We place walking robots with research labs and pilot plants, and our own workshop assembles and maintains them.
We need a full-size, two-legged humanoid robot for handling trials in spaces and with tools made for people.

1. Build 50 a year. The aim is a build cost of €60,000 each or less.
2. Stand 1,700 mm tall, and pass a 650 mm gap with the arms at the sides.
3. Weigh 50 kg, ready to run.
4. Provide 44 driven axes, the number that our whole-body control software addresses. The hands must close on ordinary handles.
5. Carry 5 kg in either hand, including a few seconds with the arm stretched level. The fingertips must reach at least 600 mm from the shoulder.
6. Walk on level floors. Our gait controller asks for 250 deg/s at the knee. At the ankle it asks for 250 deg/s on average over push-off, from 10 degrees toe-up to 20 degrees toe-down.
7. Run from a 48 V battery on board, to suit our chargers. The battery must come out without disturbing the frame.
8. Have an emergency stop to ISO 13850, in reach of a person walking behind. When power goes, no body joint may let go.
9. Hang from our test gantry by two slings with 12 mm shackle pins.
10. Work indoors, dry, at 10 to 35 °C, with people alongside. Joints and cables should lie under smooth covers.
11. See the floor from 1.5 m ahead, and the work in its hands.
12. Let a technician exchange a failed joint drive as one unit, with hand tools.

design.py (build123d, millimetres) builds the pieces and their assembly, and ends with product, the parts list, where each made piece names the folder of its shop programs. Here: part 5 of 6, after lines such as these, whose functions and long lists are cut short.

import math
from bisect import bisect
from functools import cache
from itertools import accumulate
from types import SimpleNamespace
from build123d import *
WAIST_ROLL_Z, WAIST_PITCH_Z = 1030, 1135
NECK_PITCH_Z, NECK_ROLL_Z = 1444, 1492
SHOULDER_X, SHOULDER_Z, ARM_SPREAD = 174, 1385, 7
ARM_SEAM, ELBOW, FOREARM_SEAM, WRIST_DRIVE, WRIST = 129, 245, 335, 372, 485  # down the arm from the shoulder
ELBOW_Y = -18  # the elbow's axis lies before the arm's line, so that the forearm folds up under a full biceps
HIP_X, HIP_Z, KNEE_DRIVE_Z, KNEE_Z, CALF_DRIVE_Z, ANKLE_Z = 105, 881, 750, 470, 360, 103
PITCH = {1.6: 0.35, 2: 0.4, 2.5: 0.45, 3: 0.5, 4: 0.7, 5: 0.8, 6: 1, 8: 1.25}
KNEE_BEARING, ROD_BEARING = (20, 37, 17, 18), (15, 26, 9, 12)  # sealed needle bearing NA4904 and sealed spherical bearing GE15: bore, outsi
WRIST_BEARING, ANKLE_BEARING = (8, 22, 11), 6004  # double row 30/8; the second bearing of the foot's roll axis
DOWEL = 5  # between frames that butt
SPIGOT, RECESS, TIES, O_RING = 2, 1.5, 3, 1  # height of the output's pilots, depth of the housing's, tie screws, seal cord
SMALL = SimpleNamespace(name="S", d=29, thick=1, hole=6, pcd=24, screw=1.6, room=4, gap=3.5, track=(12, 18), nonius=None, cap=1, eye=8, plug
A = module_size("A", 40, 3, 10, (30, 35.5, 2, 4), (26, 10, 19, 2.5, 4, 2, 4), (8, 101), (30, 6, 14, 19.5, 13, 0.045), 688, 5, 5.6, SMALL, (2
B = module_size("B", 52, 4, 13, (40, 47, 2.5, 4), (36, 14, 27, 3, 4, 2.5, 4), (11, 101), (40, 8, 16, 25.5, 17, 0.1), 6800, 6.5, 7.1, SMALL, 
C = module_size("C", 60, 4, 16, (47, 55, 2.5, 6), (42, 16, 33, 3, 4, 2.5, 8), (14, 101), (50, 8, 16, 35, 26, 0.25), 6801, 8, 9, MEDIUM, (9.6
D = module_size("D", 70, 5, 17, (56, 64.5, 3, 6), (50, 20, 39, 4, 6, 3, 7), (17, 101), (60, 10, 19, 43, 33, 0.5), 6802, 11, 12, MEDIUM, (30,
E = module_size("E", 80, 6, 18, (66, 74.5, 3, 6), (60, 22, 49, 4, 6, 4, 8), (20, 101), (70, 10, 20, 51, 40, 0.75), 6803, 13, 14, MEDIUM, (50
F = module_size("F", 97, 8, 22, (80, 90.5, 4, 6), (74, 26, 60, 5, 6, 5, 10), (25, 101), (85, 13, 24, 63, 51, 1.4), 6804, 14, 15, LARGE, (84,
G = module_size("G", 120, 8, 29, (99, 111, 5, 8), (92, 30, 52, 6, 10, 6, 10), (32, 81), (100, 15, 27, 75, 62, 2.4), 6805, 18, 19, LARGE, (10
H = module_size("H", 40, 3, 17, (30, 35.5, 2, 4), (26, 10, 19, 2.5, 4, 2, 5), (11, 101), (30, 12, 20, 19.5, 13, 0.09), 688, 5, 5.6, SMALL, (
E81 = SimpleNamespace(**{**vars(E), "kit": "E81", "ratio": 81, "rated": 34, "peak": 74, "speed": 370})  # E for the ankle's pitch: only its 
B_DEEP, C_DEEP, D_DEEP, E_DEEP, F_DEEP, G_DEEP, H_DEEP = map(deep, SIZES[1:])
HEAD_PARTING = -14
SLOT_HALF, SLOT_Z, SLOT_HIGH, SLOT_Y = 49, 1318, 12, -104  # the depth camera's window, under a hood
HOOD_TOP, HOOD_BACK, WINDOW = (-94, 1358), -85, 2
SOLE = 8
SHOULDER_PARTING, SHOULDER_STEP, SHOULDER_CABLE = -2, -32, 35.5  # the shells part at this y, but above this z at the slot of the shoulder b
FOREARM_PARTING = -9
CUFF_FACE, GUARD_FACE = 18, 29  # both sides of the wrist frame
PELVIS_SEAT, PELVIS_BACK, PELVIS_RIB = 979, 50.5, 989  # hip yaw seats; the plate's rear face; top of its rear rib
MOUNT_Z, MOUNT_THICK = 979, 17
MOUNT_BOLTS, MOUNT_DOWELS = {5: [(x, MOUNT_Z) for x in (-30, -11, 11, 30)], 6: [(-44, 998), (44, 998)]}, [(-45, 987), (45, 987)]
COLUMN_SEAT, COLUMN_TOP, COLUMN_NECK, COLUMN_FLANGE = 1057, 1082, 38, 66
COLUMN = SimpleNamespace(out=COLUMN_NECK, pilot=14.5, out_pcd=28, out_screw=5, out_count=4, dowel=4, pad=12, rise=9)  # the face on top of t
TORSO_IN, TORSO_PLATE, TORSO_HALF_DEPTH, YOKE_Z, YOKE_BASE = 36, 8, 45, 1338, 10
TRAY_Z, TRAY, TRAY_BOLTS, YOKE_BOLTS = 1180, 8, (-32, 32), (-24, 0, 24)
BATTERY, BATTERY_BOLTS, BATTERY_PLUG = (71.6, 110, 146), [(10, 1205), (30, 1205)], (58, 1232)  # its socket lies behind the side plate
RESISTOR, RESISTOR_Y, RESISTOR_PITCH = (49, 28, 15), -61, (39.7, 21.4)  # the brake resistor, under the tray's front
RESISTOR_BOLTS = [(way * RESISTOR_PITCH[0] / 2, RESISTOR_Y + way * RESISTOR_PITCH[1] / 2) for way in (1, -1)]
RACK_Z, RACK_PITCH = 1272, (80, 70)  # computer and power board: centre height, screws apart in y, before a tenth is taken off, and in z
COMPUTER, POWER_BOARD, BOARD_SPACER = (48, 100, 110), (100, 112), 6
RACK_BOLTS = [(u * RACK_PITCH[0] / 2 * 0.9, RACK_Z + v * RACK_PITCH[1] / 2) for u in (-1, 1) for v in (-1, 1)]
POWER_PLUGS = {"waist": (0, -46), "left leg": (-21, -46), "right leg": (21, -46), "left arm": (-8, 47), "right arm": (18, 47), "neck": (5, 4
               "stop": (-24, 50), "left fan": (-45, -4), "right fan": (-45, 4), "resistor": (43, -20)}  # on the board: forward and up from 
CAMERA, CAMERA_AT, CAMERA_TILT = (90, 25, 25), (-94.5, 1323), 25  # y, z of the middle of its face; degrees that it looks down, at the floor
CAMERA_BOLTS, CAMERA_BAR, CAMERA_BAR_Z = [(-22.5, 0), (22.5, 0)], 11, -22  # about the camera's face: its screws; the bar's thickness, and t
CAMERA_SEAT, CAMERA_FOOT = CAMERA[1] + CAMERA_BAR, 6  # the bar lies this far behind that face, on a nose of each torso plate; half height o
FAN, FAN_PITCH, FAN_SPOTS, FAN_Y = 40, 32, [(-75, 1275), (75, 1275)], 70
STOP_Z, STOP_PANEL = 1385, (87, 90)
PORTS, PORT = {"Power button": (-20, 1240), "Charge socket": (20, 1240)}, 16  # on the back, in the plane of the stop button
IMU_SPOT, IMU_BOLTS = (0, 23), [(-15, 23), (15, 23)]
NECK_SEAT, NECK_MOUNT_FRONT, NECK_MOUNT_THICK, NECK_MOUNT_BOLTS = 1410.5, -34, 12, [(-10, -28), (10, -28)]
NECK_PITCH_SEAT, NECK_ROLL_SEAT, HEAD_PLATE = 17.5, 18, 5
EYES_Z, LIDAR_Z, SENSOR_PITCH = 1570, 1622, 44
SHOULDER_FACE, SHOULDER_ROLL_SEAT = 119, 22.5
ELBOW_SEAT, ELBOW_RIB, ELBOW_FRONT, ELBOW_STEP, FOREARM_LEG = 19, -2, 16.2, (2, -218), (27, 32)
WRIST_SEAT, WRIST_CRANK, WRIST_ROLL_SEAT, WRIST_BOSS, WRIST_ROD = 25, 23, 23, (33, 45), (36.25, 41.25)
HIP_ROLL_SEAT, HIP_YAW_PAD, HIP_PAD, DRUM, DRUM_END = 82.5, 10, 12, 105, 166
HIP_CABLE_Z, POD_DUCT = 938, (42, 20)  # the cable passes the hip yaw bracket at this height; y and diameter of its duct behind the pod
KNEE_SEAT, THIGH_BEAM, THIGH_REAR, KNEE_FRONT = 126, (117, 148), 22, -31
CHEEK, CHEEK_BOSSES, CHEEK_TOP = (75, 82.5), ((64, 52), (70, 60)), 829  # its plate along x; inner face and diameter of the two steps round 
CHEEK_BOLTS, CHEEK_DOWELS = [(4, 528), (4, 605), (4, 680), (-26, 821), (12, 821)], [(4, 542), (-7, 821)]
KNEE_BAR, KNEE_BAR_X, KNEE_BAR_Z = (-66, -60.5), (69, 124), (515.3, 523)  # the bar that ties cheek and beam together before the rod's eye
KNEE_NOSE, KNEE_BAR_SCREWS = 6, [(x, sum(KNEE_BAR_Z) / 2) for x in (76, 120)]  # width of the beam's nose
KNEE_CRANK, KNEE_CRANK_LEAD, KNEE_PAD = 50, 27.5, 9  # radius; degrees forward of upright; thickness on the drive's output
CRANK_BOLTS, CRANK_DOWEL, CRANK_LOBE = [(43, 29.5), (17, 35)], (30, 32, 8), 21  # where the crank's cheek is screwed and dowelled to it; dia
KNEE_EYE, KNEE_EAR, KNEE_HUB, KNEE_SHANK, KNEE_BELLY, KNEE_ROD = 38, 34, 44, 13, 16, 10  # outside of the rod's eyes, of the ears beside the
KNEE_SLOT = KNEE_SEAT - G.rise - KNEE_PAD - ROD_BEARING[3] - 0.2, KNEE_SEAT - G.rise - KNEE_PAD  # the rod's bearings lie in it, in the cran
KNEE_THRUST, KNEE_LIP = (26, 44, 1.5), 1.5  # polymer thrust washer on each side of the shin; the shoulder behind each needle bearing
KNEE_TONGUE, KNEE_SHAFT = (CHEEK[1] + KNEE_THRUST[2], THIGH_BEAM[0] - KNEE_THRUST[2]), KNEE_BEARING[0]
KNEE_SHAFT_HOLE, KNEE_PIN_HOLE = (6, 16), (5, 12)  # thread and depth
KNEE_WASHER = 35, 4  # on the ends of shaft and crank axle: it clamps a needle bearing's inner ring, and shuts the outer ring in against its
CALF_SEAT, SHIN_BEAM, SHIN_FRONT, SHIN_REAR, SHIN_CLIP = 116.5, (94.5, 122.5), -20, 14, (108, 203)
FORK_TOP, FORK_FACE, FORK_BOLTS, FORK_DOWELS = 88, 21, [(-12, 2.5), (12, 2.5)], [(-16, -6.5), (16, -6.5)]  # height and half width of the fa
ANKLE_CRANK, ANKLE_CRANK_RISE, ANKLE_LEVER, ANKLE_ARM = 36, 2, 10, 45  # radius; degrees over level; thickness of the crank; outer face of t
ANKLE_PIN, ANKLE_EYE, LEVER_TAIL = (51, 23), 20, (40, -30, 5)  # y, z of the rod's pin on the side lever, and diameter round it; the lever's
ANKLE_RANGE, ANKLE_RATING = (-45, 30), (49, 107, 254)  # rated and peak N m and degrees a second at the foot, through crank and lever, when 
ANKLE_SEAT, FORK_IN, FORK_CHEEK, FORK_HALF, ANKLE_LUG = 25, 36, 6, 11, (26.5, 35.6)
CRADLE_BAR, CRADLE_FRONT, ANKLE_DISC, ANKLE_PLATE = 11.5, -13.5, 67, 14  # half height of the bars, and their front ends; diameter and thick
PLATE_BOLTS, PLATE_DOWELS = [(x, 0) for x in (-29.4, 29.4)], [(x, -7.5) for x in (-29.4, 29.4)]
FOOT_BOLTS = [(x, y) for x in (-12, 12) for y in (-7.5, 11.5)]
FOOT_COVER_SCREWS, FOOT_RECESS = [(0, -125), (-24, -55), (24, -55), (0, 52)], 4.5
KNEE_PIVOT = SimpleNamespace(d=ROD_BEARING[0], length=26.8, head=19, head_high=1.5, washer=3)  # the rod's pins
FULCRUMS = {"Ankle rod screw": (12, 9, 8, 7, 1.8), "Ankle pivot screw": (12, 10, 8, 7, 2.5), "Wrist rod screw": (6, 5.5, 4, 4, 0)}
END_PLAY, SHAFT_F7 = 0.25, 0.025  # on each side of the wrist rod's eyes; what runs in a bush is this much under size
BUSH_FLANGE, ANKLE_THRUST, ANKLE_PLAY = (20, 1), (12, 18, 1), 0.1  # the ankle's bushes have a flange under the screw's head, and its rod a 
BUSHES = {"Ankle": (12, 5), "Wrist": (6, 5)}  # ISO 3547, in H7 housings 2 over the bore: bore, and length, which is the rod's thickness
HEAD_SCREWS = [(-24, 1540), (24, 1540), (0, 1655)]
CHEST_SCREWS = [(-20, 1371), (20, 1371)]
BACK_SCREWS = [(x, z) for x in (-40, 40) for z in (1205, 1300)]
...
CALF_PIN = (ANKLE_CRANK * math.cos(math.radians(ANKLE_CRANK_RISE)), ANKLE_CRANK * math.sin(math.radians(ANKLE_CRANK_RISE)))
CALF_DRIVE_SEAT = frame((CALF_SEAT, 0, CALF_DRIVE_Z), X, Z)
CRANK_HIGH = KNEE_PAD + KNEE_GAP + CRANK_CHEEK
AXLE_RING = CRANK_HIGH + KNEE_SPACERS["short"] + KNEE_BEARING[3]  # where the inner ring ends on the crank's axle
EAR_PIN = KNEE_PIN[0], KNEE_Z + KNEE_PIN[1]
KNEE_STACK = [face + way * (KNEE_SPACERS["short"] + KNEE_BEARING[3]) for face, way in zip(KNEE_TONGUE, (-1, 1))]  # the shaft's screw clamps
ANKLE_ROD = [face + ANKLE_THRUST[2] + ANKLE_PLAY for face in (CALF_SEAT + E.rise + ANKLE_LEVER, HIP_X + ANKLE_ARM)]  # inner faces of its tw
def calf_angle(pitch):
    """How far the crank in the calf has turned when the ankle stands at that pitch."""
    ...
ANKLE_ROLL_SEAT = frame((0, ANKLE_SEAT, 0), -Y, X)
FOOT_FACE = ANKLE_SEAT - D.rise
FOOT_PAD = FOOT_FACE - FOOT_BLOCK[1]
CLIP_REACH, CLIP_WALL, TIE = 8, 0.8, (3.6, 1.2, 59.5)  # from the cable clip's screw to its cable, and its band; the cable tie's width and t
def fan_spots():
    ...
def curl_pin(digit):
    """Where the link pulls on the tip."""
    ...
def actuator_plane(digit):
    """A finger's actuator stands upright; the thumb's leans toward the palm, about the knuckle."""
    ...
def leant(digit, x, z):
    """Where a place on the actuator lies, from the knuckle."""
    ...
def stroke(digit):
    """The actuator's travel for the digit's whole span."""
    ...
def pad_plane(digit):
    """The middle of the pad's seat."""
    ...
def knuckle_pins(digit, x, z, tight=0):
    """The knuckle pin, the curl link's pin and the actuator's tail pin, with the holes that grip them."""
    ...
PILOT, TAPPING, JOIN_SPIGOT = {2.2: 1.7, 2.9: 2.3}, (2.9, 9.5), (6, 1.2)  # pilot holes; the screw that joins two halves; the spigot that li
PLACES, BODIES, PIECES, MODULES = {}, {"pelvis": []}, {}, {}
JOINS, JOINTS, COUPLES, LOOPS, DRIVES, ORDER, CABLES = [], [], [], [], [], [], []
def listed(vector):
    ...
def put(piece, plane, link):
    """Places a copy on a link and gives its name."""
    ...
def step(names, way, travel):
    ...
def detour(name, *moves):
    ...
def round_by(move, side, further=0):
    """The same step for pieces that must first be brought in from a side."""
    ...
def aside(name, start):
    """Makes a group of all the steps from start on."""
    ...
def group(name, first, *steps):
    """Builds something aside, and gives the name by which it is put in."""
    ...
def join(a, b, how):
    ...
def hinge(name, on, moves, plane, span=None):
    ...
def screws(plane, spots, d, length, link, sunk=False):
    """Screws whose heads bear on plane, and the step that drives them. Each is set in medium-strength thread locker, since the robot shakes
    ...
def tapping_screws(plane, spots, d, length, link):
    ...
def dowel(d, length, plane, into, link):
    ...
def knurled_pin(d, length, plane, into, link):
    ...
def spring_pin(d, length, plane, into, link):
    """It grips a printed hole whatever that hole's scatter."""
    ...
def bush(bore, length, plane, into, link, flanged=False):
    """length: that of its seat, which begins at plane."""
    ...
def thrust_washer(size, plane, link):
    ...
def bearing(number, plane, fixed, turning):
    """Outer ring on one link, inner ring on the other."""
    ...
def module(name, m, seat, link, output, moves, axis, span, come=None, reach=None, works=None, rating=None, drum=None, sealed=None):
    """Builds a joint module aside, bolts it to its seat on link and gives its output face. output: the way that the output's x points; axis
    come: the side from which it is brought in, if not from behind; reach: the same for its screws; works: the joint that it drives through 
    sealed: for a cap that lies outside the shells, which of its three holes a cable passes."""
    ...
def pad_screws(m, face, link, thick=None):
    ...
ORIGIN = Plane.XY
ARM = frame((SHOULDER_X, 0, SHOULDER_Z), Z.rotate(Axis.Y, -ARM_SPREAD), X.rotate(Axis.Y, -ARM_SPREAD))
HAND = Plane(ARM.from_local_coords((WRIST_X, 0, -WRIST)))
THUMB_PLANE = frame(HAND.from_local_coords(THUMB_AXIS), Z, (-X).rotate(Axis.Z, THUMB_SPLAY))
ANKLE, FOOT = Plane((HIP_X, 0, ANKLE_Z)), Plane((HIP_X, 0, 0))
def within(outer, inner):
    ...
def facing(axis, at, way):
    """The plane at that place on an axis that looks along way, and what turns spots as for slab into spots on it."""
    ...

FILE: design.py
class Limb:
    """Places what is drawn for the left side, in the coordinates of base, on the left (1) or on the right (-1)."""

    def __init__(self, side, base=ORIGIN):
        self.side, self.base, self.name = side, base, "left" if side > 0 else "right"

    def __call__(self, link):
        return f"{self.name} {link}"

    def flip(self, vector):
        return Vector(self.side * vector.X, vector.Y, vector.Z)

    def way(self, vector):
        return self.flip(self.base.from_local_coords(vector) - self.base.origin)

    def axis(self, vector):
        return self.way(vector) * self.side

    def point(self, *point):
        return self.flip(self.base.from_local_coords(point))

    def at(self, plane=ORIGIN):
        """For a piece that both sides share."""
        return frame(self.point(*plane.origin), self.way(plane.z_dir), self.way(plane.x_dir))

    def own(self):
        """For a piece that has a mirror image."""
        return frame(self.point(0, 0, 0), self.way(Z), self.way(X) * self.side)

    def put(self, piece, link):
        return put(f"{self.name.title()} {piece}", self.own(), self(link))

    def screws(self, axis, at, way, spots, d, length, link, sunk=False):
        plane, onto = facing(axis, at, way)
        plane, spots = self.at(plane), [(u, self.side * v) for u, v in onto(spots)]
        return screws(plane, spots, d, length, link, sunk) if d in PITCH else tapping_screws(plane, spots, d, length, link)

    def run(self, link, *points):
        """Corners of a cable on one link."""
        return [(link if link in BODIES else self(link), self.point(*point)) for point in points]

    def hinge(self, name, on, moves, point, axis, span=None):
        hinge(self(name), self(on), self(moves), Plane(self.point(*point), z_dir=self.axis(axis)), span)

    def loop(self, first, second, point, axis):
        LOOPS.append({"between": [self(first), self(second)], "at": listed(self.point(*point)), "axis": listed(self.axis(axis))})

    def module(self, name, m, seat, link, output, moves, axis, span, come=None, **more):
        return module(self(name), m, self.at(seat), link if link in BODIES else self(link), self.way(output), self(moves), self.axis(axis), span, come and self.way(come), **more)


TRUNK = Limb(1)


def bolt_on(piece, m, face, link, place=None, thick=None):
    """Puts a link's first piece on a module's output and screws it there."""
    copy = put(piece, place or face, link)
    ORDER.extend([step(copy, face.z_dir, 15), pad_screws(m, face, link, thick)])
    return copy


def rings(kind, plane, outer, inner):
    """The two rings of a bearing, each on its link."""
    return [put(f"{kind} bearing {ring} ring", plane, link) for ring, link in (("outer", outer), ("inner", inner))]


def pressed(pair, seat, way):
    """A bearing whose outer ring is pressed into a seat."""
    join(pair[0], seat, "press")
    return step(pair, way, 35)


def fulcrum(name, lever, link):
    """A shoulder screw, set in thread locker; lever is the face that it goes into."""
    _, length, _, threaded, sunk = FULCRUMS[name]
    return step(put(name, lever.offset(-sunk), link), lever.z_dir, length + threaded + 1)


def build_waist():
    """The roll and yaw drives are built onto the waist mount first, and go onto the pelvis plate with it."""
    plate = put("Pelvis plate", ORIGIN, "pelvis")
    ORDER.extend([{"put": [plate]}, *(dowel(DOWEL, 12, frame((x, PELVIS_BACK, z), Y, X), plate, "pelvis") for x, z in MOUNT_DOWELS)])
    start = len(ORDER)
    ORDER.append({"put": [put("Waist mount", ORIGIN, "pelvis")]})
    face = module("waist roll", E_DEEP, WAIST_ROLL_SEAT, "pelvis", Z, "waist cradle", Y, (-20, 20))
    bolt_on("Waist roll bracket", E, face, "waist cradle")
    face = module("waist yaw", E_DEEP, frame((0, 0, COLUMN_SEAT), Z, -Y), "waist cradle", X, "waist column", Z, (-90, 90), come=-Y)
    ORDER.extend([detour(aside("waist", start), Y * 6.5, Z * 80), *(TRUNK.screws("y", PELVIS_BACK + MOUNT_THICK, 1, spots, d, 30, "pelvis", sunk=True) for d, spots in MOUNT_BOLTS.items())])
    neck, top = bolt_on("Waist neck", E, face, "waist column"), Plane.XY.offset(COLUMN_TOP)
    ORDER.append(dowel(COLUMN.dowel, 10, top.shift_origin((-COLUMN.out_pcd / 2, 0, COLUMN_TOP)).offset(-1), neck, "waist column"))
    bolt_on("Waist pitch bracket", COLUMN, top, "waist column")
    return module("waist pitch", E_DEEP, frame((TORSO_IN - E.rise, 0, WAIST_PITCH_Z), X, Z), "waist column", Z, "torso", X, (-15, 45), come=Z)


def build_torso(face):
    out, floor, board = TORSO_IN + TORSO_PLATE, YOKE_Z + YOKE_BASE, -TORSO_IN - TORSO_PLATE - BOARD_SPACER
    plate_screws = lambda side, spots, length: TRUNK.screws("x", side * out, side, spots, 4, length, "torso", sunk=True)
    tray = [(y, TRAY_Z + TRAY / 2) for y in TRAY_BOLTS]
    cage = group("torso cage", put("Torso main plate", ORIGIN, "torso"), step(put("Battery tray", ORIGIN, "torso"), -X, 20), plate_screws(1, tray, 16),
                 step(put("Brake resistor", ORIGIN, "torso"), -Z, 20), TRUNK.screws("z", TRAY_Z - 2.5, -1, RESISTOR_BOLTS, 3, 8, "torso"))
    ORDER.extend([step(cage, X, 15), pad_screws(E, face, "torso", TORSO_PLATE),
                  step(put("Computer", ORIGIN, "torso"), X, 20), TRUNK.screws("x", TORSO_IN, -1, RACK_BOLTS, 3, 12, "torso", sunk=True),
                  step(put("Torso side plate", ORIGIN, "torso"), -X, 20), plate_screws(-1, tray, 16),
                  step([put("Board spacer", frame((-out, y, z), -X, Y), "torso") for y, z in RACK_BOLTS], -X, 10),
                  step(put("Power board", frame((board, 0, RACK_Z), -X, -Y), "torso"), -X, 20), TRUNK.screws("x", board - 1.6, -1, RACK_BOLTS, 3, 14, "torso")])
    yoke = group("shoulder yoke", put("Shoulder yoke", ORIGIN, "torso"), step(put("Neck mount", ORIGIN, "torso"), Z, 20), TRUNK.screws("z", YOKE_Z, -1, NECK_MOUNT_BOLTS, 4, 18, "torso", sunk=True),
                 step(put("Inertial sensor", ORIGIN, "torso"), Y, 40), TRUNK.screws("z", floor + 3, 1, IMU_BOLTS, 3, 10, "torso"))
    ORDER.extend([step(yoke, Z, 20), TRUNK.screws("z", floor, 1, [(side * (TORSO_IN + TORSO_PLATE / 2), y) for side in (1, -1) for y in YOKE_BOLTS], 4, 18, "torso", sunk=True)])
    eye = Limb(1, CAMERA_PLANE)
    bar = group("chest camera", put("Camera bar", CAMERA_PLANE, "torso"), step(put("Depth camera", CAMERA_PLANE, "torso"), eye.way(-Y), 20), eye.screws("y", CAMERA_SEAT, 1, CAMERA_BOLTS, 3, 16, "torso", sunk=True))
    ORDER.extend([step(bar, eye.way(-Y), 20), eye.screws("y", CAMERA[1], -1, [(side * (TORSO_IN + TORSO_PLATE / 2), CAMERA_BAR_Z) for side in (1, -1)], 3, 16, "torso", sunk=True)])
    ORDER.extend([step(put("Battery", ORIGIN, "torso"), Y, 120), plate_screws(1, BATTERY_BOLTS, 14), plate_screws(-1, BATTERY_BOLTS, 14)])  # unplugged, it slides out behind


def build_neck():
    face = module("neck yaw", A, NECK_YAW_SEAT, "torso", -X, "neck base", Z, (-90, 90), come=Y)
    bolt_on("Neck yaw bracket", A, face, "neck base")
    face = module("neck pitch", A, frame((-NECK_PITCH_SEAT, 0, NECK_PITCH_Z), -X, -Z), "neck base", -Y, "neck", X, (-35, 35), come=Z)
    bolt_on("Neck pitch bracket", A, face, "neck", thick=5)
    face = module("neck roll", A, frame((0, -NECK_ROLL_SEAT, NECK_ROLL_Z), -Y, -X), "neck", Z, "head", Y, (-25, 25))
    bolt_on("Head frame", A, face, "head", ORIGIN, HEAD_PLATE)
    for sensor, z in (("Stereo camera", EYES_Z), ("Lidar", LIDAR_Z)):
        ORDER.extend([step(put(sensor, ORIGIN, "head"), -Y, 20), TRUNK.screws("y", HEAD_FACE, 1, [(side * SENSOR_PITCH / 2, z) for side in (1, -1)], 3, 10, "head")])


def linkage(limb, piece, name, driver, links, drive_z, pin, start, end, length, span, lever=None):
    """The rod from the pin of the crank at drive_z to the link that turns length below it: to the same pin there, which makes a parallelogram, or to the one at lever.
    start, end: where the eyes begin along x. Gives the rod and its eyes."""
    on, crank, rod, moves = links
    upper, lower = (Vector(0, y, drive_z + z - drop) for (y, z), drop in ((pin, 0), (lever or pin, length)))
    eyes = [frame(spot + X * x, X, (lower - upper).normalized()) for spot, x in ((upper, start), (lower, end))]
    limb.hinge(f"{name} rod", crank, rod, eyes[0].origin, driver)
    limb.hinge(name, on, moves, (start, 0, drive_z - length), driver, span)
    limb.loop(rod, moves, eyes[1].origin, driver)
    return put(f"{piece} rod", limb.at(eyes[0]), limb(rod)), [limb.at(eye) for eye in eyes]


def build_arm(side):
    trunk, arm = Limb(side), Limb(side, ARM)
    face = trunk.module("shoulder pitch", D, shoulder_seat(1), "torso", -Y, "shoulder", -X, (-60, 170), come=Z)
    bolt_on("Shoulder bracket", D, face, arm("shoulder"))
    face = trunk.module("shoulder roll", D_DEEP, frame((SHOULDER_X, -SHOULDER_ROLL_SEAT, SHOULDER_Z), -Y, X), "shoulder", -ARM.z_dir, "upper arm", -Y, (-10 - ARM_SPREAD, 130 - ARM_SPREAD))
    shoulder, start = face, len(ORDER)
    ORDER.append({"put": [put("Upper arm bracket", face, arm("upper arm"))]})
    face = arm.module("upper arm yaw", C_DEEP, frame((0, 0, C.rise - ARM_SEAM), -Z, -Y), "upper arm", X, "biceps", Z, (-120, 120), come=Y)
    bolt_on(f"{arm.name.title()} elbow bracket", C, face, arm("biceps"), arm.own())
    elbow = arm.module("elbow", C_DEEP, ELBOW_SEAT_PLANE, "biceps", Z, "forearm", -X, (0, 125))
    mark = len(ORDER)
    ORDER.append({"put": [arm.put("forearm bracket", "forearm")]})
    face = arm.module("forearm twist", B_DEEP, TWIST_SEAT, "forearm", X, "wrist frame", Z, (-120, 120), come=-X)
    ORDER.extend([step(aside(arm("forearm"), mark), arm.way(X), 70), pad_screws(C, elbow, arm("forearm"), FOREARM_LEG[1] - ELBOW_SEAT - C.rise)])
    plate, span = bolt_on("Wrist frame", B, face, arm("wrist frame"), arm.at()), (-45, 45)
    face = arm.module("wrist crank", B, WRIST_DRIVE_SEAT, "wrist frame", Y, "wrist crank", -X, span, works=arm("wrist pitch"))
    bolt_on("Wrist crank", B, face, arm("wrist crank"))
    ORDER.append(pressed(rings("Wrist", arm.at(frame((WRIST_HUB, 0, -WRIST), X, Z)), arm("wrist frame"), arm("wrist")), plate, arm.way(X)))
    yoke = put("Wrist yoke", arm.at(frame((0, 0, -WRIST), -Y, X)), arm("wrist"))
    ORDER.extend([step(yoke, arm.way(-X), 20), step(put("Wrist screw", arm.at(frame((WRIST_BOSS[1], 0, -WRIST), X, Z)), arm("wrist")), arm.way(X), 20)])
    rod, eyes = linkage(arm, "Wrist", "wrist pitch", -X, ("wrist frame", "wrist crank", "wrist rod", "wrist"), -WRIST_DRIVE, (WRIST_CRANK, 0), WRIST_ROD[0], WRIST_ROD[0], WRIST - WRIST_DRIVE, span)
    ORDER.append(step(group(arm("wrist rod"), rod, *(bush(*BUSHES["Wrist"], eye, rod, arm("wrist rod")) for eye in eyes)), arm.way(X), 15))
    ORDER.extend(fulcrum("Wrist rod screw", eye.offset(-END_PLAY), arm(link)) for eye, link in zip(eyes, ("wrist crank", "wrist")))
    face = trunk.module("wrist roll", H_DEEP, frame(HAND.origin - Y * WRIST_ROLL_SEAT, -Y, ARM.x_dir), "wrist", Z, "hand", -Y, (-80, 10))  # the guard ends the outward swing, so most of the 90 degrees lie inward
    ORDER.extend([step(build_hand(side), -Y, 90), pad_screws(H, face, arm("hand"))])
    cover_arm(arm)
    ORDER.extend([step(aside(arm("arm"), start), -Y, 130), pad_screws(D, shoulder, arm("upper arm"))])
    cover_shoulder(arm)

def build_digit(side, base, name, digit, on):
    """A finger or the thumb about its knuckle: root, tip, curl link and actuator."""
    limb, kind, pin = Limb(side, base), digit.name, curl_pin(digit)
    root, tip, link, barrel, rod = (f"{name} {part}" for part in ("root", "tip", "link", "actuator", "rod"))
    across = lambda x, z: limb.at(frame((x, 0, z), Y, X))
    bone, end = put(f"{kind} root", limb.at(), limb(root)), put(f"{kind} tip", limb.at(), limb(tip))
    lie = limb.at(frame((LINK_PIVOT[0], -side * LINK_THICK / 2, LINK_PIVOT[1]), Y * side, (pin[0] - LINK_PIVOT[0], 0, pin[1] - LINK_PIVOT[1])))
    strip = put(f"{kind} link", lie, limb(link))
    leaning, horn, eye = actuator_plane(digit), leant(digit, *HORN), leant(digit, HORN[0], ACTUATOR_EYE)
    case, ram = put("Finger actuator case", limb.at(leaning), limb(barrel)), put("Finger actuator rod", limb.at(leaning), limb(rod))
    limb.hinge(name, on, root, (0, 0, 0), Y, (0, digit.span))
    limb.hinge(tip, root, tip, (digit.joint[0], 0, digit.joint[1]), Y)
    limb.hinge(link, on, link, (LINK_PIVOT[0], 0, LINK_PIVOT[1]), Y)
    limb.hinge(barrel, on, barrel, (eye[0], 0, eye[1]), Y)
    JOINTS.append({"name": limb(rod), "type": "slide", "on": limb(barrel), "moves": limb(rod), "at": listed(limb.point(horn[0], 0, horn[1])), "axis": listed(limb.way(leaning.z_dir)), "range": [0, stroke(digit)]})
    limb.loop(link, tip, (pin[0], 0, pin[1]), Y)
    limb.loop(root, rod, (horn[0], 0, horn[1]), Y)
    DRIVES.append({"joint": limb(name), "by": [case, ram], "rated": FINGER_TORQUE[0], "peak": FINGER_TORQUE[1], "speed": 90})
    seat = limb.at(pad_plane(digit))
    linked = group(limb(tip), end, stick(put("Fingertip pad", seat, limb(tip)), end, seat.z_dir), step(strip, limb.way(Z), 15), spring_pin(2, 8, across(*pin), end, limb(tip)))
    return group(limb(name), bone, step(linked, limb.way(-X), 35), spring_pin(2.5, 16, across(*digit.joint), end, limb(tip)), step([case, ram], limb.way(leaning.z_dir), 20), dowel(2, 14, across(*horn), ram, limb(rod)))


def build_hand(side):
    hand, (x, z) = Limb(side, HAND), KNUCKLE
    link, palm = hand("hand"), hand.put("palm", "hand")
    steps = [step(build_digit(side, within(HAND, Plane((x, y, z))), f"{name} finger", FINGER, "hand"), hand.way(X), 60) for name, y in zip(FINGERS, FINGER_YS)]
    steps += [knurled_pin(d, 2 * PALM_HALF, hand.at(frame((u, 0, v), Y, X)), palm, link) for u, v, d in knuckle_pins(FINGER, x, z)]
    thumb = Limb(side, THUMB_PLANE)
    base, shaft, servo = put("Thumb base", thumb.at(), hand("thumb base")), put("Thumb servo output", thumb.at(), hand("thumb base")), hand.put("thumb servo case", "hand")
    thumb.hinge("thumb swing", "hand", "thumb base", (0, 0, 0), -Z, (0, THUMB_SWING))
    DRIVES.append({"joint": hand("thumb swing"), "by": [servo, shaft], "rated": SERVO_TORQUE[0], "peak": SERVO_TORQUE[1], "speed": 90})
    digit = build_digit(side, within(THUMB_PLANE, Plane((THUMB_REACH, 0, THUMB_KNUCKLE_Z))), "thumb", THUMB, "thumb base")
    pins = [spring_pin(d, length, thumb.at(frame((u, 0, v), Y, X)), base, hand("thumb base")) for (u, v, d), length in zip(knuckle_pins(THUMB, THUMB_REACH, THUMB_KNUCKLE_Z), (20, 20, 16))]
    whole = group(hand("thumb base"), base, step(digit, thumb.way(-actuator_plane(THUMB).z_dir), 70), *pins, step([servo, shaft], Z, 10))
    inserts = [put("Insert M3", hand.at(Plane((u, v, HAND_SEAT))), link) for u, v in HAND_BOLTS]
    for insert in inserts:
        join(insert, palm, "press")  # knurled, and melted in with a hot tip
    pivot = spring_pin(*THUMB_PIN, thumb.at(flipped(Plane.XY, THUMB_LUGS[1][0] + THUMB_PIN[1] / 2 + 0.5)), palm, link)
    steps += [step(whole, hand.way(-X), 40), {**pivot, "travel": 80}, hand.screws("x", HAND_BOARD_AT[0] - 3, 1, SERVO_SCREWS, 2, 8, link, sunk=True),
              step(put("Hand board", hand.at(frame((HAND_BOARD_AT[0], 0, HAND_BOARD_AT[1]), X, Y * side)), link), hand.way(X), 20),
              hand.screws("x", HAND_BOARD_AT[0] + 1.6, 1, [(y, HAND_BOARD_AT[1]) for y, _ in HAND_BOARD_SCREWS], 2.2, 6.5, link),
              step(inserts, Z, 10), step(put("Hand bracket", hand.own(), link), Z, 15), hand.screws("z", PALM_TOP, 1, HAND_BOLTS, 3, 10, link, sunk=True),
              step(put("Hand cover", hand.at(), link), hand.way(X), 45), hand.screws("x", PALM_BACK + POST_FLOOR, 1, HAND_COVER_SCREWS, 2.2, 6.5, link),
              *(hand.screws("y", way * HAND_BAND_SEAT, way, HAND_BAND_SCREW, 2.2, 6.5, link) for way in (1, -1))]
    return group(link, palm, *steps)


def build_knee(leg, thigh):
    """Everything is stacked from the inner side onto the thigh's beam: crank, shin with its rod, the crank's cheek, and last the thigh's cheek and the knee's shaft."""
    inward, span, half = leg.way(-X), (0, 125), KNEE_BEARING[2] / 2
    across = lambda x, z=KNEE_Z, y=0, way=1: leg.at(frame((x, y, z), X * way, Z))
    ORDER.append(pressed(rings("Needle", across(THIGH_BEAM[0] + KNEE_LIP + half), leg("thigh"), leg("shin")), thigh, -inward))
    face = leg.module("knee crank", G_DEEP, KNEE_DRIVE_SEAT, "thigh", Vector(0, *KNEE_PIN).normalized(), "knee crank", X, span, works=leg("knee"))
    link, on_crank = leg("knee crank"), lambda u, v, z: face.shift_origin(face.from_local_coords((u, leg.side * v))).offset(z)
    lever = group(link, put(f"{leg.name.title()} knee crank", face, link), step(put("Knee pin", flipped(on_crank(KNEE_CRANK, 0, KNEE_PIVOT.head_high)), link), -inward, 30))
    ORDER.extend([step(lever, inward, 15), pad_screws(G, face, link, KNEE_PAD)])
    start = sum(KNEE_SLOT) / 2 - KNEE_ROD / 2
    rod, eyes = linkage(leg, "Knee", "knee", X, ("thigh", "knee crank", "knee rod", "shin"), KNEE_DRIVE_Z, KNEE_PIN, start, start, KNEE_DRIVE_Z - KNEE_Z, span)
    rod = group(leg("knee rod"), rod, *(pressed(rings("Rod", eye.offset(KNEE_ROD / 2), leg("knee rod"), leg(end)), rod, -inward) for eye, end in zip(eyes, ("knee crank", "shin"))))
    (a0, a1), (y, z), shin = KNEE_TONGUE, EAR_PIN, leg("shin")
    pinned = group(shin, leg.put("shin frame", "shin"), step(rod, -Y, 50), step(put("Knee pin", across(a0 + KNEE_PIVOT.head_high, z, y, -1), shin), inward, 35),
                   step(put("Knee pin washer", across(a1 - KNEE_PIVOT.washer, z, y), shin), -inward, 10), screws(across(a1, z, y), [(0, 0)], KNEE_PIN_HOLE[0], 12, shin, sunk=True),
                   step(put("Long knee spacer", across(KNEE_SLOT[0]), shin), Y, 50))
    outside, inside = ([thrust_washer(KNEE_THRUST, across(x, way=way), shin), put("Short knee spacer", across(x, way=way), shin)] for x, way in ((a1, 1), (a0, -1)))
    cheek, axle = put(f"{leg.name.title()} crank cheek", face, link), put("Crank axle", face, link)
    join(axle, cheek, "press")
    pin = dowel(CRANK_DOWEL[2], 16, flipped(on_crank(*CRANK_DOWEL[:2], KNEE_PAD)), cheek, link)
    ORDER.extend([*(step(ring, inward, 45) for ring in outside), step(pinned, inward, 50), step(group(leg("crank cheek"), cheek, step(axle, inward, 35), pin), inward, 25),
                  screws(face.offset(CRANK_HIGH), [(u, leg.side * v) for u, v in CRANK_BOLTS], 8, 28, link, sunk=True), *(step(ring, inward, 10) for ring in inside[::-1]),
                  *(dowel(DOWEL, 12, across(CHEEK[1] + 1, z, y, -1), thigh, leg("thigh")) for y, z in CHEEK_DOWELS)])
    cheek = leg.put("thigh cheek", "thigh")
    seats = [pressed(rings("Needle", across(CHEEK[1] - KNEE_LIP - half, z), leg("thigh"), leg(end)), cheek, inward) for z, end in ((KNEE_Z, "shin"), (KNEE_DRIVE_Z, "knee crank"))]
    ORDER.extend([step(group(leg("thigh cheek"), cheek, *seats), inward, 30), leg.screws("x", CHEEK[0], -1, CHEEK_BOLTS, 6, 20, leg("thigh"), sunk=True),
                  step(put("Knee washer", face.offset(AXLE_RING), link), inward, 10), screws(face.offset(AXLE_RING + KNEE_WASHER[1]), [(0, 0)], KNEE_SHAFT_HOLE[0], 16, link, sunk=True),
                  step(put("Knee shaft", across(KNEE_STACK[0]), shin), inward, 80), step(put("Knee washer", across(KNEE_STACK[1]), shin), -inward, 15),
                  screws(across(KNEE_STACK[1] + KNEE_WASHER[1]), [(0, 0)], KNEE_SHAFT_HOLE[0], 16, shin, sunk=True),
                  step(put("Knee bar", leg.at(frame((sum(KNEE_BAR_X) / 2, KNEE_BAR[1], sum(KNEE_BAR_Z) / 2), -Y, X)), leg("thigh")), -Y, 10),
                  leg.screws("y", KNEE_BAR[0], -1, KNEE_BAR_SCREWS, 2.5, 12, leg("thigh"), sunk=True)])


def build_ankle(leg, ankle, foot):
    span, (bore, thick), link = ANKLE_RANGE, BUSHES["Ankle"], leg("ankle")
    face = leg.module("ankle crank", E81, CALF_DRIVE_SEAT, "shin", Vector(0, *CALF_PIN).normalized(), "ankle crank", -X, [calf_angle(pitch) for pitch in span], works=leg("ankle pitch"), rating=ANKLE_RATING)
    bolt_on("Ankle crank", E, face, leg("ankle crank"), thick=ANKLE_LEVER)
    fork, cheeks = put("Ankle fork", ankle.own(), leg("shin")), [ankle.at(frame((way * FORK_IN, 0, 0), X * way, Z)) for way in (1, -1)]
    fitted = group(leg("ankle fork"), fork, *(bush(bore, thick, cheek.offset(FORK_CHEEK - thick), fork, leg("shin"), True) for cheek in cheeks),
                   *(dowel(DOWEL, 12, ankle.at(Plane((x, y, FORK_TOP))), fork, leg("shin")) for x, y in FORK_DOWELS))
    cradle = ankle.put("ankle cradle", "ankle")
    dowelled = group(link, cradle, *(dowel(3, 12, ankle.at(frame((x, CRADLE_FRONT, z), -Y, X)), cradle, link) for x, z in PLATE_DOWELS))
    ORDER.extend([step(fitted, -Z, 20), ankle.screws("z", FORK_TOP - 9, -1, FORK_BOLTS, 8, 25, leg("shin")), step(dowelled, Y, 60),
                  *(fulcrum("Ankle pivot screw", cheek.offset(ANKLE_LUG[1] - FORK_IN), link) for cheek in cheeks)])
    rod, eyes = linkage(leg, "Ankle", "ankle pitch", -X, ("shin", "ankle crank", "ankle rod", "ankle"), CALF_DRIVE_Z, CALF_PIN, *ANKLE_ROD, CALF_DRIVE_Z - ANKLE_Z, span, ANKLE_PIN)
    levers = [(eye.offset(-ANKLE_THRUST[2] - ANKLE_PLAY), leg(end)) for eye, end in zip(eyes, ("ankle crank", "ankle"))]
    ORDER.extend([step([thrust_washer(ANKLE_THRUST, *lever) for lever in levers], leg.way(X), 10),
                  step(group(leg("ankle rod"), rod, *(bush(bore, thick, eye, rod, leg("ankle rod"), True) for eye in eyes)), leg.way(X), 20), *(fulcrum("Ankle rod screw", *lever) for lever in levers)])
    face = ankle.module("ankle roll", D_DEEP, ANKLE_ROLL_SEAT, "ankle", Z, "foot", -Y, (-25, 25), sealed=(False, True, False))
    bung, tie = put("Bore plug", face.offset(SPIGOT), leg("foot")), put("Cable tie", ankle.at(ANKLE_ROLL_SEAT.offset(ANKLE_SEAT - TIE[2])), link)
    join(bung, next(copy for copy in BODIES[leg("foot")] if copy.startswith("Wire tube")), "press")
    join(tie, next(copy for copy in BODIES[link] if copy.startswith("Motor housing")), "tie")
    bracket, stub = put("Foot bracket", foot.own(), leg("foot")), put("Ankle stub", face.offset(FOOT_PAD), leg("foot"))
    disc, front = put("Ankle plate", ankle.own(), link), bearing(ANKLE_BEARING, face.offset(FOOT_FACE - CRADLE_FRONT), link, leg("foot"))
    join(stub, bracket, "press")
    ORDER.extend([step(bung, -Y, 20), step(tie, Y, 40), step(group(leg("foot bracket"), bracket, step(stub, -Y, 25)), -Y, 45), pad_screws(D, face, leg("foot"), FOOT_PAD),
                  step(group(leg("ankle plate"), disc, pressed(front, disc, Y)), -Y, 20), ankle.screws("y", CRADLE_FRONT - ANKLE_PLATE, -1, PLATE_BOLTS, 3, 18, link, sunk=True),
                  step(put("Cable clip", leg.at(frame((SHIN_CLIP[0], SHIN_REAR, SHIN_CLIP[1]), Y, -X)), leg("shin")), Y, 10), leg.screws("y", SHIN_REAR + 2 * CLIP_WALL, 1, [SHIN_CLIP], 3, 6, leg("shin"))])
    plate, sole = put("Foot plate", foot.own(), leg("foot")), put("Sole", foot.own(), leg("foot"))
    join(sole, plate, "glue")
    ORDER.extend([step(shoe(foot, plate), -Z, 70), foot.screws("z", SOLE, -1, FOOT_BOLTS, 5, 18, leg("foot"), sunk=True), step(sole, -Z, 10)])


def build_leg(side):
    leg = Limb(side)
    face = leg.module("hip yaw", E, hip_yaw_seat(HIP_X), "pelvis", Y, "hip yoke", Z, (-45, 45))
    bolt_on("Hip yaw bracket", E, face, leg("hip yoke"), thick=HIP_YAW_PAD)
    face = leg.module("hip roll", F_DEEP, frame((HIP_X, HIP_ROLL_SEAT, HIP_Z), -Y, -Z), "hip yoke", Z, "hip", -Y, (-20, 40), sealed=(True, True, True))
    bolt_on("Hip roll bracket", F, face, leg("hip"), frame(face.origin, -Y, leg.way(-X)))
    hip = leg.module("hip pitch", F, frame((HIP_X, 0, HIP_Z), -X, -Y), "hip", Z, "thigh", -X, (-30, 110), reach=-Y, drum="Hip drum", sealed=(True, True, True))
    thigh, start = leg.put("thigh frame", "thigh"), len(ORDER)
    ORDER.append({"put": [thigh]})
    build_knee(leg, thigh)
    build_ankle(leg, Limb(side, ANKLE), Limb(side, FOOT))
    cover_shin(leg)
    ORDER.extend([detour(aside(leg("leg"), start), leg.way(-X) * (F.pad + 1), -Y * 300), round_by(pad_screws(F, hip, leg("thigh"), HIP_PAD), -Y)])
    cover_thigh(leg)


def stick(panel, shell, way):
    join(panel, shell, "glue")
    return step(panel, way, 60)


def joining(limb, spots, link, parting=0, way=1):
    return limb.screws("y", parting + way * POST_FLOOR, way, spots, *TAPPING, link)


def fixing(limb, axis, face, way, spots, link, length=8):
    return limb.screws(axis, face + way * POST_FLOOR, way, spots, 3, length, link)


def shoe(foot, plate):
    link = foot("foot")
    return group(link, plate, step(foot.put("foot cover", "foot"), Z, 20), foot.screws("z", SOLE + FOOT_RECESS, -1, FOOT_COVER_SCREWS, *TAPPING, link))


def cover_trunk():
    ORDER.extend([step(put("Pelvis rear", ORIGIN, "pelvis"), Y, 130), fixing(TRUNK, "y", PELVIS_BACK + MOUNT_THICK, 1, PELVIS_SCREWS, "pelvis", 10),
                  step(put("Pelvis front", ORIGIN, "pelvis"), -Y, 60), joining(TRUNK, PELVIS_JOINS, "pelvis")])
    back, chest, panel = put("Back shell", ORIGIN, "torso"), put("Chest shell", ORIGIN, "torso"), frame((0, STOP_PANEL[1], STOP_Z), Y, X)
    steps = [step([put(f"Stop button {part}", panel, "torso") for part in ("body", "head")], Y, 60), step(put("Stop button nut", flipped(panel, STOP_PANEL[0] - STOP_PANEL[1]), "torso"), -Y, 50)]
    for piece, (x, z) in PORTS.items():
        port = frame((x, STOP_PANEL[1], z), Y, X)
        steps += [step(put(piece, port, "torso"), Y, 30), step(put("Port nut", flipped(port, STOP_PANEL[0] - STOP_PANEL[1]), "torso"), -Y, 30)]
    for x, z in FAN_SPOTS:
        fan = frame((x, FAN_Y, z), -Y, X)
        steps += [step(put("Fan", fan, "torso"), -Y, 20), tapping_screws(fan.offset(10), fan_spots(), 2.9, 16, "torso")]
    ORDER.extend([step(group("back", back, *steps), Y, 110), fixing(TRUNK, "y", TORSO_HALF_DEPTH, 1, BACK_SCREWS, "torso")])
    window = put("Chest window", frame((0, SLOT_Y + WINDOW, SLOT_Z), -Y, X), "torso")
    front = group("chest", chest, stick(put("Belly panel", ORIGIN, "torso"), chest, -Y), stick(window, chest, -Y))
    ORDER.extend([step(front, -Y, 110), fixing(TRUNK, "y", NECK_MOUNT_FRONT, -1, CHEST_SCREWS, "torso", 10), joining(TRUNK, TORSO_JOINS, "torso")])
    face = put("Face shell", ORIGIN, "head")
    ORDER.extend([step(put("Skull shell", ORIGIN, "head"), Y, 70), fixing(TRUNK, "y", HEAD_FACE, 1, HEAD_SCREWS, "head", 6),
                  step(group("face", face, stick(put("Visor", ORIGIN, "head"), face, -Y)), -Y, 80), joining(TRUNK, HEAD_JOINS, "head", HEAD_PARTING)])


def halves(limb, name, link, inset=True):
    """The steps that bring a limb's front shell, with its inset, and its rear shell."""
    front = limb.put(f"{name} front", link)
    if inset:
        front = group(limb(f"{name} front"), front, stick(limb.put(f"{name} inset", link), front, -Y))
    return step(front, -Y, 90), step(limb.put(f"{name} rear", link), Y, 90)


def cover_shin(leg):
    front, rear = halves(leg, "shin", "shin")
    ORDER.extend([front, fixing(leg, "y", SHIN_FRONT, -1, SHIN_SCREWS, leg("shin")), rear, joining(leg, SHIN_JOINS, leg("shin")),
                  step(leg.put("knee cap", "thigh"), -Y, 50), fixing(leg, "y", KNEE_FRONT, -1, KNEE_SCREWS, leg("thigh"))])


def cover_thigh(leg):
    hub = leg.at(HIP_PITCH_FACE.offset(HIP_PAD))
    ORDER.extend([round_by(step(put("Hip hub", hub, leg("thigh")), hub.z_dir, 3), -Y), round_by(screws(hub.offset(POST_FLOOR), HUB_SCREWS, 3, 8, leg("thigh")), -Y, 26)])
    front, rear = halves(leg, "thigh", "thigh")
    ORDER.extend([rear, *(fixing(leg, "y", face, 1, spots, leg("thigh")) for face, spots in THIGH_SCREWS.items()), front, joining(leg, THIGH_JOINS, leg("thigh"))])


def cover_shoulder(arm):
    front, rear = halves(arm, "shoulder", "upper arm")
    ORDER.extend([front, fixing(arm, "y", -UPPER_ARM_FACE - D.pad, -1, SHOULDER_SCREWS, arm("upper arm")), rear, joining(arm, SHOULDER_JOINS, arm("upper arm"), SHOULDER_PARTING)])


def cover_arm(arm):
    front, rear = halves(arm, "biceps", "biceps")
    ORDER.extend([rear, fixing(arm, "y", BICEPS_LEG, 1, BICEPS_SCREWS, arm("biceps")), front, joining(arm, BICEPS_JOINS, arm("biceps"))])
    ORDER.extend([*halves(arm, "forearm", "forearm", False), fixing(arm, "x", FOREARM_LEG[1], 1, FOREARM_SCREWS[-1] + FOREARM_SCREWS[1], arm("forearm"), 6),
                  joining(arm, FOREARM_JOINS, arm("forearm"), FOREARM_PARTING, -1)])
    link = arm("wrist frame")
    guard = put("Guard", arm.at(), link)
    strips = [stick(put("Left guard strip", arm.at(), link), guard, arm.at().y_dir * -1), stick(put("Right guard strip", frame(arm.at().origin, arm.way(Z), arm.way(-X)), link), guard, arm.at().y_dir)]
    ORDER.extend([step(put("Cuff", arm.at(), link), arm.way(-X), 45), fixing(arm, "x", CUFF_FACE, -1, CUFF_SCREWS, link, 10),
                  step(group(arm("guard"), guard, *strips), arm.way(X), 30), fixing(arm, "x", GUARD_FACE, 1, GUARD_SCREWS, link, 10)])


# ---------------------------------------------------------------- cables
BUS, THIN, LEAD = 3, 2.4, 0.7  # thickness of the flat 48 V and CAN cable, of the one for wrists and neck, and of a servo's or fan's cores
LINE_PLUG, SEALED_TAIL = (5.2, 20), 7.5  # thickness and length of a mated XT30 (2+2) pair; how far a tail stands out of a cap that has grommets
PHASES, SERVO_CORES, FAN_CORES = ("yellow", "green", "blue"), ("red", "black", "white"), ("red", "black")


def cable(d, *runs, colour="black"):
    """A cable through straight runs, with each corner rounded to three diameters."""
    corners = [corner for run in runs for corner in run]
    ways = [b[1] - a[1] for a, b in zip(corners, corners[1:])]
    points = [(*corners[0], ways[0])]
    for k, (link, corner) in enumerate(corners[1:-1]):
        before, after = ways[k], ways[k + 1]
        room = [way.length * (0.9 if end else 0.48) for way, end in ((before, k == 0), (after, k == len(ways) - 2))]
        back = min(3 * d * math.tan(math.radians(before.get_angle(after)) / 2), *room)
        points += [(link, corner - before.normalized() * back, before), (link, corner + after.normalized() * back, after)] if back > 0.3 else [(link, corner, after)]
    points.append((*corners[-1], ways[-1]))
    CABLES.append({"d": d, "finish": f"{colour} rubber", "through": [[link, listed(point), listed(way.normalized())] for link, point, way in points]})


def plugged(run, at=0):
    """The same run, with the pair of line plugs that joins two tails in the middle of one of its straights."""
    (link, a), (_, b) = run[at:at + 2]
    reach = (b - a).normalized() * LINE_PLUG[1] / 2
    cable(LINE_PLUG[0], [(link, (a + b) / 2 - reach), (link, (a + b) / 2 + reach)], colour="yellow")
    return run


def leads(d, colours, *runs):
    """Single cores, side by side round one way."""
    corners = [corner for run in runs for corner in run]
    across = Plane((0, 0, 0), z_dir=corners[-1][1] - corners[-2][1])
    for colour, spot in zip(colours, circle_of(1.2 * d, len(colours))):
        cable(d, [(link, point + across.from_local_coords(spot)) for link, point in corners], colour=colour)


def tail(name, which):
    """From one of a module's two bus places on its board (1 or -1), out through the cap; it leaves a grommet straight."""
    m, seat, link, sealed = MODULES[name]
    return [(link, seat.from_local_coords((which * m.driver.plug_at, 0, z))) for z in (m.board - m.driver.thick, m.end - (SEALED_TAIL if sealed else 1.5 if m.driver is SMALL else 1.8))]


def inlet(name, which=1):
    return tail(name, which)[::-1]


def onward(name, which=-1):
    """From the board round into the module's own bore."""
    return tail(name, which) + tail(name, 0)[1:]

def wire_motors():
    """Each stator's leads, down the notch in the brake and through the end shield to its driver."""
    for m, seat, link, _ in MODULES.values():
        x, winding = lead_spot(m.driver)[0], m.air_gap / 2 + 2.5
        start = [(winding, m.back + 1), (winding, m.back - 1.5), (x, m.bed + 2)] if winding - x > 0.5 else [(x, m.back + 1)]
        leads(round(0.4 * m.driver.lead, 1), PHASES, [(link, seat.from_local_coords((u, 0, z))) for u, z in (*start, (x, m.board))])


def wire_trunk():
    run, x = TRUNK.run, -TORSO_IN - TORSO_PLATE - BOARD_SPACER - 10
    on = lambda name, out=0: (x - out, -POWER_PLUGS[name][0], RACK_Z + POWER_PLUGS[name][1])
    down = lambda name: run("torso", on(name), (*on(name)[:2], 1200), (x, 55, 1168), (58, 55, 1168), (58, 0, WAIST_PITCH_Z))
    column = run("waist column", (-46, 30, 1108), (0, 38, COLUMN_TOP + 8), (0, 0, COLUMN_TOP + 8))
    cable(BUS, plugged(down("waist"), 2), onward("waist pitch", 1)[::-1])
    cable(BUS, tail("waist pitch", -1), plugged(column), onward("waist yaw", 1)[::-1])
    cable(BUS, tail("waist yaw", -1), run("waist cradle", (14, 22, 992.2)), plugged(run("pelvis", (57, 18, 1000), (57, 64, 1008.6), (37, 64, 1008.6), (37, 124.3, 1008.6))), inlet("waist roll", -1))
    for side in (1, -1):
        leg, shift = Limb(side), Vector(1.6, 2.4, 1.6) * side
        shared = down(leg("leg")) + run("waist column", (-48, 0, WAIST_PITCH_Z)) + column
        cable(BUS, [(link, point + shift) for link, point in shared], [("waist cradle", Vector(shift.X, shift.Y, 986))],
              plugged(leg.run("pelvis", (60, 22, 986), (70, 36, 988), (HIP_X, 46, 1000), (HIP_X, 46, 1043.6)), 1), inlet(leg("hip yaw"), -1))
    cable(BUS, plugged(run("torso", on("right arm", 6), (x - 6, -16.5, 1350), (-54, -16, 1351), (-47.2, -6, 1358))), inlet("right shoulder pitch", -1))
    cable(BUS, plugged(run("torso", on("left arm"), (x, 10, 1347), (-53, 12, 1350.5), (-44, 11, 1354.5), (41, 6, 1354.5), (47.2, 2, 1360)), 3), inlet("left shoulder pitch", -1))
    cable(THIN, run("torso", on("neck"), on("neck", 12), (x - 12, -5, 1330), (x - 1, -9, 1347.5), (-54, -9, 1350), (-40, -10, 1354), (-22, -10, 1356), (-12, -10, 1364.5)), inlet("neck yaw"))
    cable(THIN, onward("neck yaw"), run("neck base", (0, 0, 1422.6), (28.5, 0, 1422.4)), inlet("neck pitch"))
    cable(THIN, onward("neck pitch"), run("neck", (-32, 0, NECK_PITCH_Z), (-32, 14, 1462), (-22, 28, 1482)), inlet("neck roll"))
    cable(5, run("torso", (2 - BATTERY[0] / 2, *BATTERY_PLUG), (x - 22, *BATTERY_PLUG), on("battery", 22), on("battery")))  # battery
    for (port_x, z), length in zip(PORTS.values(), (20, 15)):  # to the battery's protection board
        cable(3, run("torso", (port_x, STOP_PANEL[1] - length, z), (port_x, 1 - TORSO_HALF_DEPTH + BATTERY[1], z)))
    end, level = RESISTOR[0] / 2 + 10, TRAY_Z - RESISTOR[2] / 2  # brake resistor
    cable(THIN, run("torso", (-end, RESISTOR_Y, level), (x, RESISTOR_Y, level), (x, -46, 1215), on("resistor")), colour="red")
    cable(THIN, run("torso", (end, RESISTOR_Y, level), (end + 9, RESISTOR_Y, level), (end + 9, RESISTOR_Y, level - 14), (x - 3, RESISTOR_Y, level - 14), (x - 3, -46, 1215), on("resistor", 3)))
    cable(4, run("torso", on("computer"), (x, 54, 1312), (x + 8, 76, 1342), (50, 76, 1342), (62, 72, 1322), (62, 56, 1312)))  # computer, behind the horns and over the battery's way out
    cable(3, run("torso", (0, STOP_PANEL[1] - 47, STOP_Z), (0, 30, STOP_Z), (-28, 32, 1366), (-56, 39, 1350), (-56, 39, 1332), on("stop")))  # stop button
    leads(LEAD, FAN_CORES, run("torso", (-70, FAN_Y - 10, 1293), (-70, 50, 1290), on("right fan")))  # fans
    leads(LEAD, FAN_CORES, run("torso", (55, FAN_Y - 1, 1268), (-48, FAN_Y - 1, 1268), (-52, 54, 1268), on("left fan")))
    cable(3, Limb(1, CAMERA_PLANE).run("torso", (CAMERA[0] / 2, 13, 0), (62, 13, 0)), run("torso", (62, -60, SLOT_Z), (62, 1 - TORSO_HALF_DEPTH, SLOT_Z)))  # depth camera
    cable(THIN, run("torso", (11, 28, 1353), (32, 32, 1356), (54, 40, 1352), (54, 42, 1327)))  # inertial sensor
    for side, z in ((1, EYES_Z), (-1, LIDAR_Z)):  # stereo camera and lidar; a loop under the collar pays out as the head turns and nods
        loop = [(50 + 3 * side, 40 + 1.5 * side, 1410), (34, 38 + 1.5 * side, 1414), (32, 38 + 1.5 * side, 1368), (16, 36 + 1.5 * side, 1368), (14 + side, 34 + 1.5 * side, 1404)]
        cable(THIN, run("torso", (66 + 4 * side, 44, 1327), (66 + 4 * side, 44, 1362), *loop, (2 * side, 31, 1426)), run("neck", (2 * side, 29, 1462), (2 * side, 30.6, 1484)),
              run("head", (2 * side, 30.6, 1520), (2 * side, 0, z), (2 * side, HEAD_FACE - HEAD_PLATE, z)))


def wire_leg(side):
    leg = Limb(side)
    run, low, slot = leg.run, HIP_YAW_FACE - HIP_YAW_PAD - 2, sum(KNEE_SLOT) / 2
    round_drive = lambda *points: [(x, -r * math.sin(math.radians(angle)), KNEE_DRIVE_Z + r * math.cos(math.radians(angle))) for x, r, angle in points]
    over_cap = [(185, 61.9, 36), (200, 61.9, 26), (205.3, 61, 19), (209.5, 54, 11), (215, 39, 3)]  # x, radius, degrees from the top
    cable(BUS, onward(leg("hip yaw"), 1), plugged(run("hip yoke", (HIP_X, 0, low), (HIP_X, 44, low), (HIP_X, 58, HIP_CABLE_Z), (HIP_X, HIP_ROLL_SEAT - F.end + SEALED_TAIL, HIP_CABLE_Z)), 2), inlet(leg("hip roll"), -1))
    cable(BUS, onward(leg("hip roll"), 1), plugged(run("hip", (HIP_X, 55.5, HIP_Z), (HIP_X - F.end + SEALED_TAIL, 55.5, HIP_Z))), inlet(leg("hip pitch"), -1))
    cable(BUS, onward(leg("hip pitch"), 1), plugged(run("thigh", (72.5, 0, HIP_Z), (72.5, 0, 819), (72.5, -42, 819), (164, -42, 819), *round_drive(*over_cap)), 2), inlet(leg("knee crank")))
    down = round_drive(*((x, r, 168 - angle) for x, r, angle in over_cap[::-1]))  # beside the lowest tie screw
    cable(BUS, tail(leg("knee crank"), -1), plugged(run("thigh", *down, (153, -36, 676), (153, 0, 640), (153, 0, 596), (153, 23, 572), (110, 22, 558), (slot, 16, 540), (slot, 16, 510)), len(down) + 1),
          run("shin", (slot, 21, 454), (96, 14, 428), (90, 13.5, 406), (64, 10, 403), (51.7, 4, 386)), inlet(leg("ankle crank")))
    # Between the clip on the shin and the tie round the roll drive, it crosses the ankle behind the fork's inner cheek, close to the axis, in a loop
    clip, tie = (SHIN_CLIP[0] - CLIP_REACH, SHIN_REAR + CLIP_WALL + BUS / 2), HIP_X - (D.d + BUS) / 2
    cable(BUS, tail(leg("ankle crank"), -1), plugged(run("shin", (51.7, 6, 334), (60, 14, 320.5), (68, 17, 318), (82, 22, 310), (100, 20, 270), (*clip, 220), (*clip, 192), (76, 16, 178), (66, 13.5, 150), (66, 13.5, 110)), 4),
          run("ankle", (66, 16, 88), (66, 32, 88), (tie, 45, ANKLE_Z), (tie, ANKLE_SEAT - D.end + SEALED_TAIL, ANKLE_Z)), inlet(leg("ankle roll"), -1))


def wire_arm(side):
    trunk, arm, hand = Limb(side), Limb(side, ARM), Limb(side, HAND)
    run, (bus, thumb, servo) = arm.run, ((17, side * u, HAND_BOARD_AT[1] + v) for u, v in HAND_PLUGS[:3])
    round_cap = [(x, ELBOW_Y + r * math.cos(math.radians(angle)), -ELBOW - r * math.sin(math.radians(angle))) for x, r, angle in ((-29.6, 26.5, 22), (-30.2, 26.8, 30), (-39, 26.8, 38), (-39, 19, 62))]  # under the inner cheek: x, radius, degrees below the rear
    cable(BUS, onward(arm("shoulder pitch"), 1), plugged(trunk.run("shoulder", (129.5, 0, SHOULDER_Z), (129.5, SHOULDER_CABLE, SHOULDER_Z), (141, SHOULDER_CABLE, SHOULDER_Z), (147, 40.8, SHOULDER_Z))), inlet(arm("shoulder roll"), -1))
    cable(BUS, onward(arm("shoulder roll"), 1), plugged(run("upper arm", (0, -41, 0), (0, -41, -48), (0, -28, -64.2))), inlet(arm("upper arm yaw")))
    cable(BUS, onward(arm("upper arm yaw")), plugged(run("biceps", (0, 0, -150), (*BICEPS_CABLE, -192), (*BICEPS_CABLE, -226), (-28, 20, -250), *round_cap)), inlet(arm("elbow"), -1))
    cable(THIN, onward(arm("elbow"), 1), run("forearm", (36, ELBOW_Y, -ELBOW), (36, 0, -271), (26, 0, -279), (18, 0, -277)), inlet(arm("forearm twist")))
    cable(THIN, onward(arm("forearm twist")), run("wrist frame", (0, 0, -342.5), (-26, 0, -342.5)), inlet(arm("wrist crank")))
    loop = run("wrist frame", (14, 30, -445), (14, 50, -445)) + run("wrist", (14, 58, -470), (14, 48, -WRIST))  # behind the wrist, long enough for its whole pitch
    cable(THIN, tail(arm("wrist crank"), -1), run("wrist frame", (-25.6, 4, -390), (-21.5, 8, -400), (-8, 12, -415), (14, 10, -445)), loop, inlet(arm("wrist roll"))[1:])
    cable(THIN, onward(arm("wrist roll")), hand.run("hand", (0, -38, 0), (15, -38, -16), (14.5, -24, -27), (14, -24, -36), *[(18, -18, -39)] * (side < 0), bus))
    for y in FINGER_YS:
        leads(LEAD, SERVO_CORES, hand.run("hand", (13.5, y + 3.5, -82), (17, y + 3.5, -72), (17, 0.8 * y, -63)))
    leads(LEAD, SERVO_CORES, hand.run("hand", (4, -20, -46), (17, -20, -47), servo))  # thumb servo
    leads(LEAD, SERVO_CORES, Limb(side, THUMB_PLANE).run("thumb base", (THUMB_HEEL + 4, 3.7, THUMB_LEAD_Z - 1), (THUMB_HEEL - 2, 3.7, THUMB_LEAD_Z - 1)),
          hand.run("hand", (0.5, -43.5, THUMB_LEAD_Z - THUMB_LOOP), (6, -43, THUMB_LEAD_Z - THUMB_LOOP), (7.5, -42.3, THUMB_LEAD_Z), (16, -27.5, THUMB_LEAD_Z), thumb))
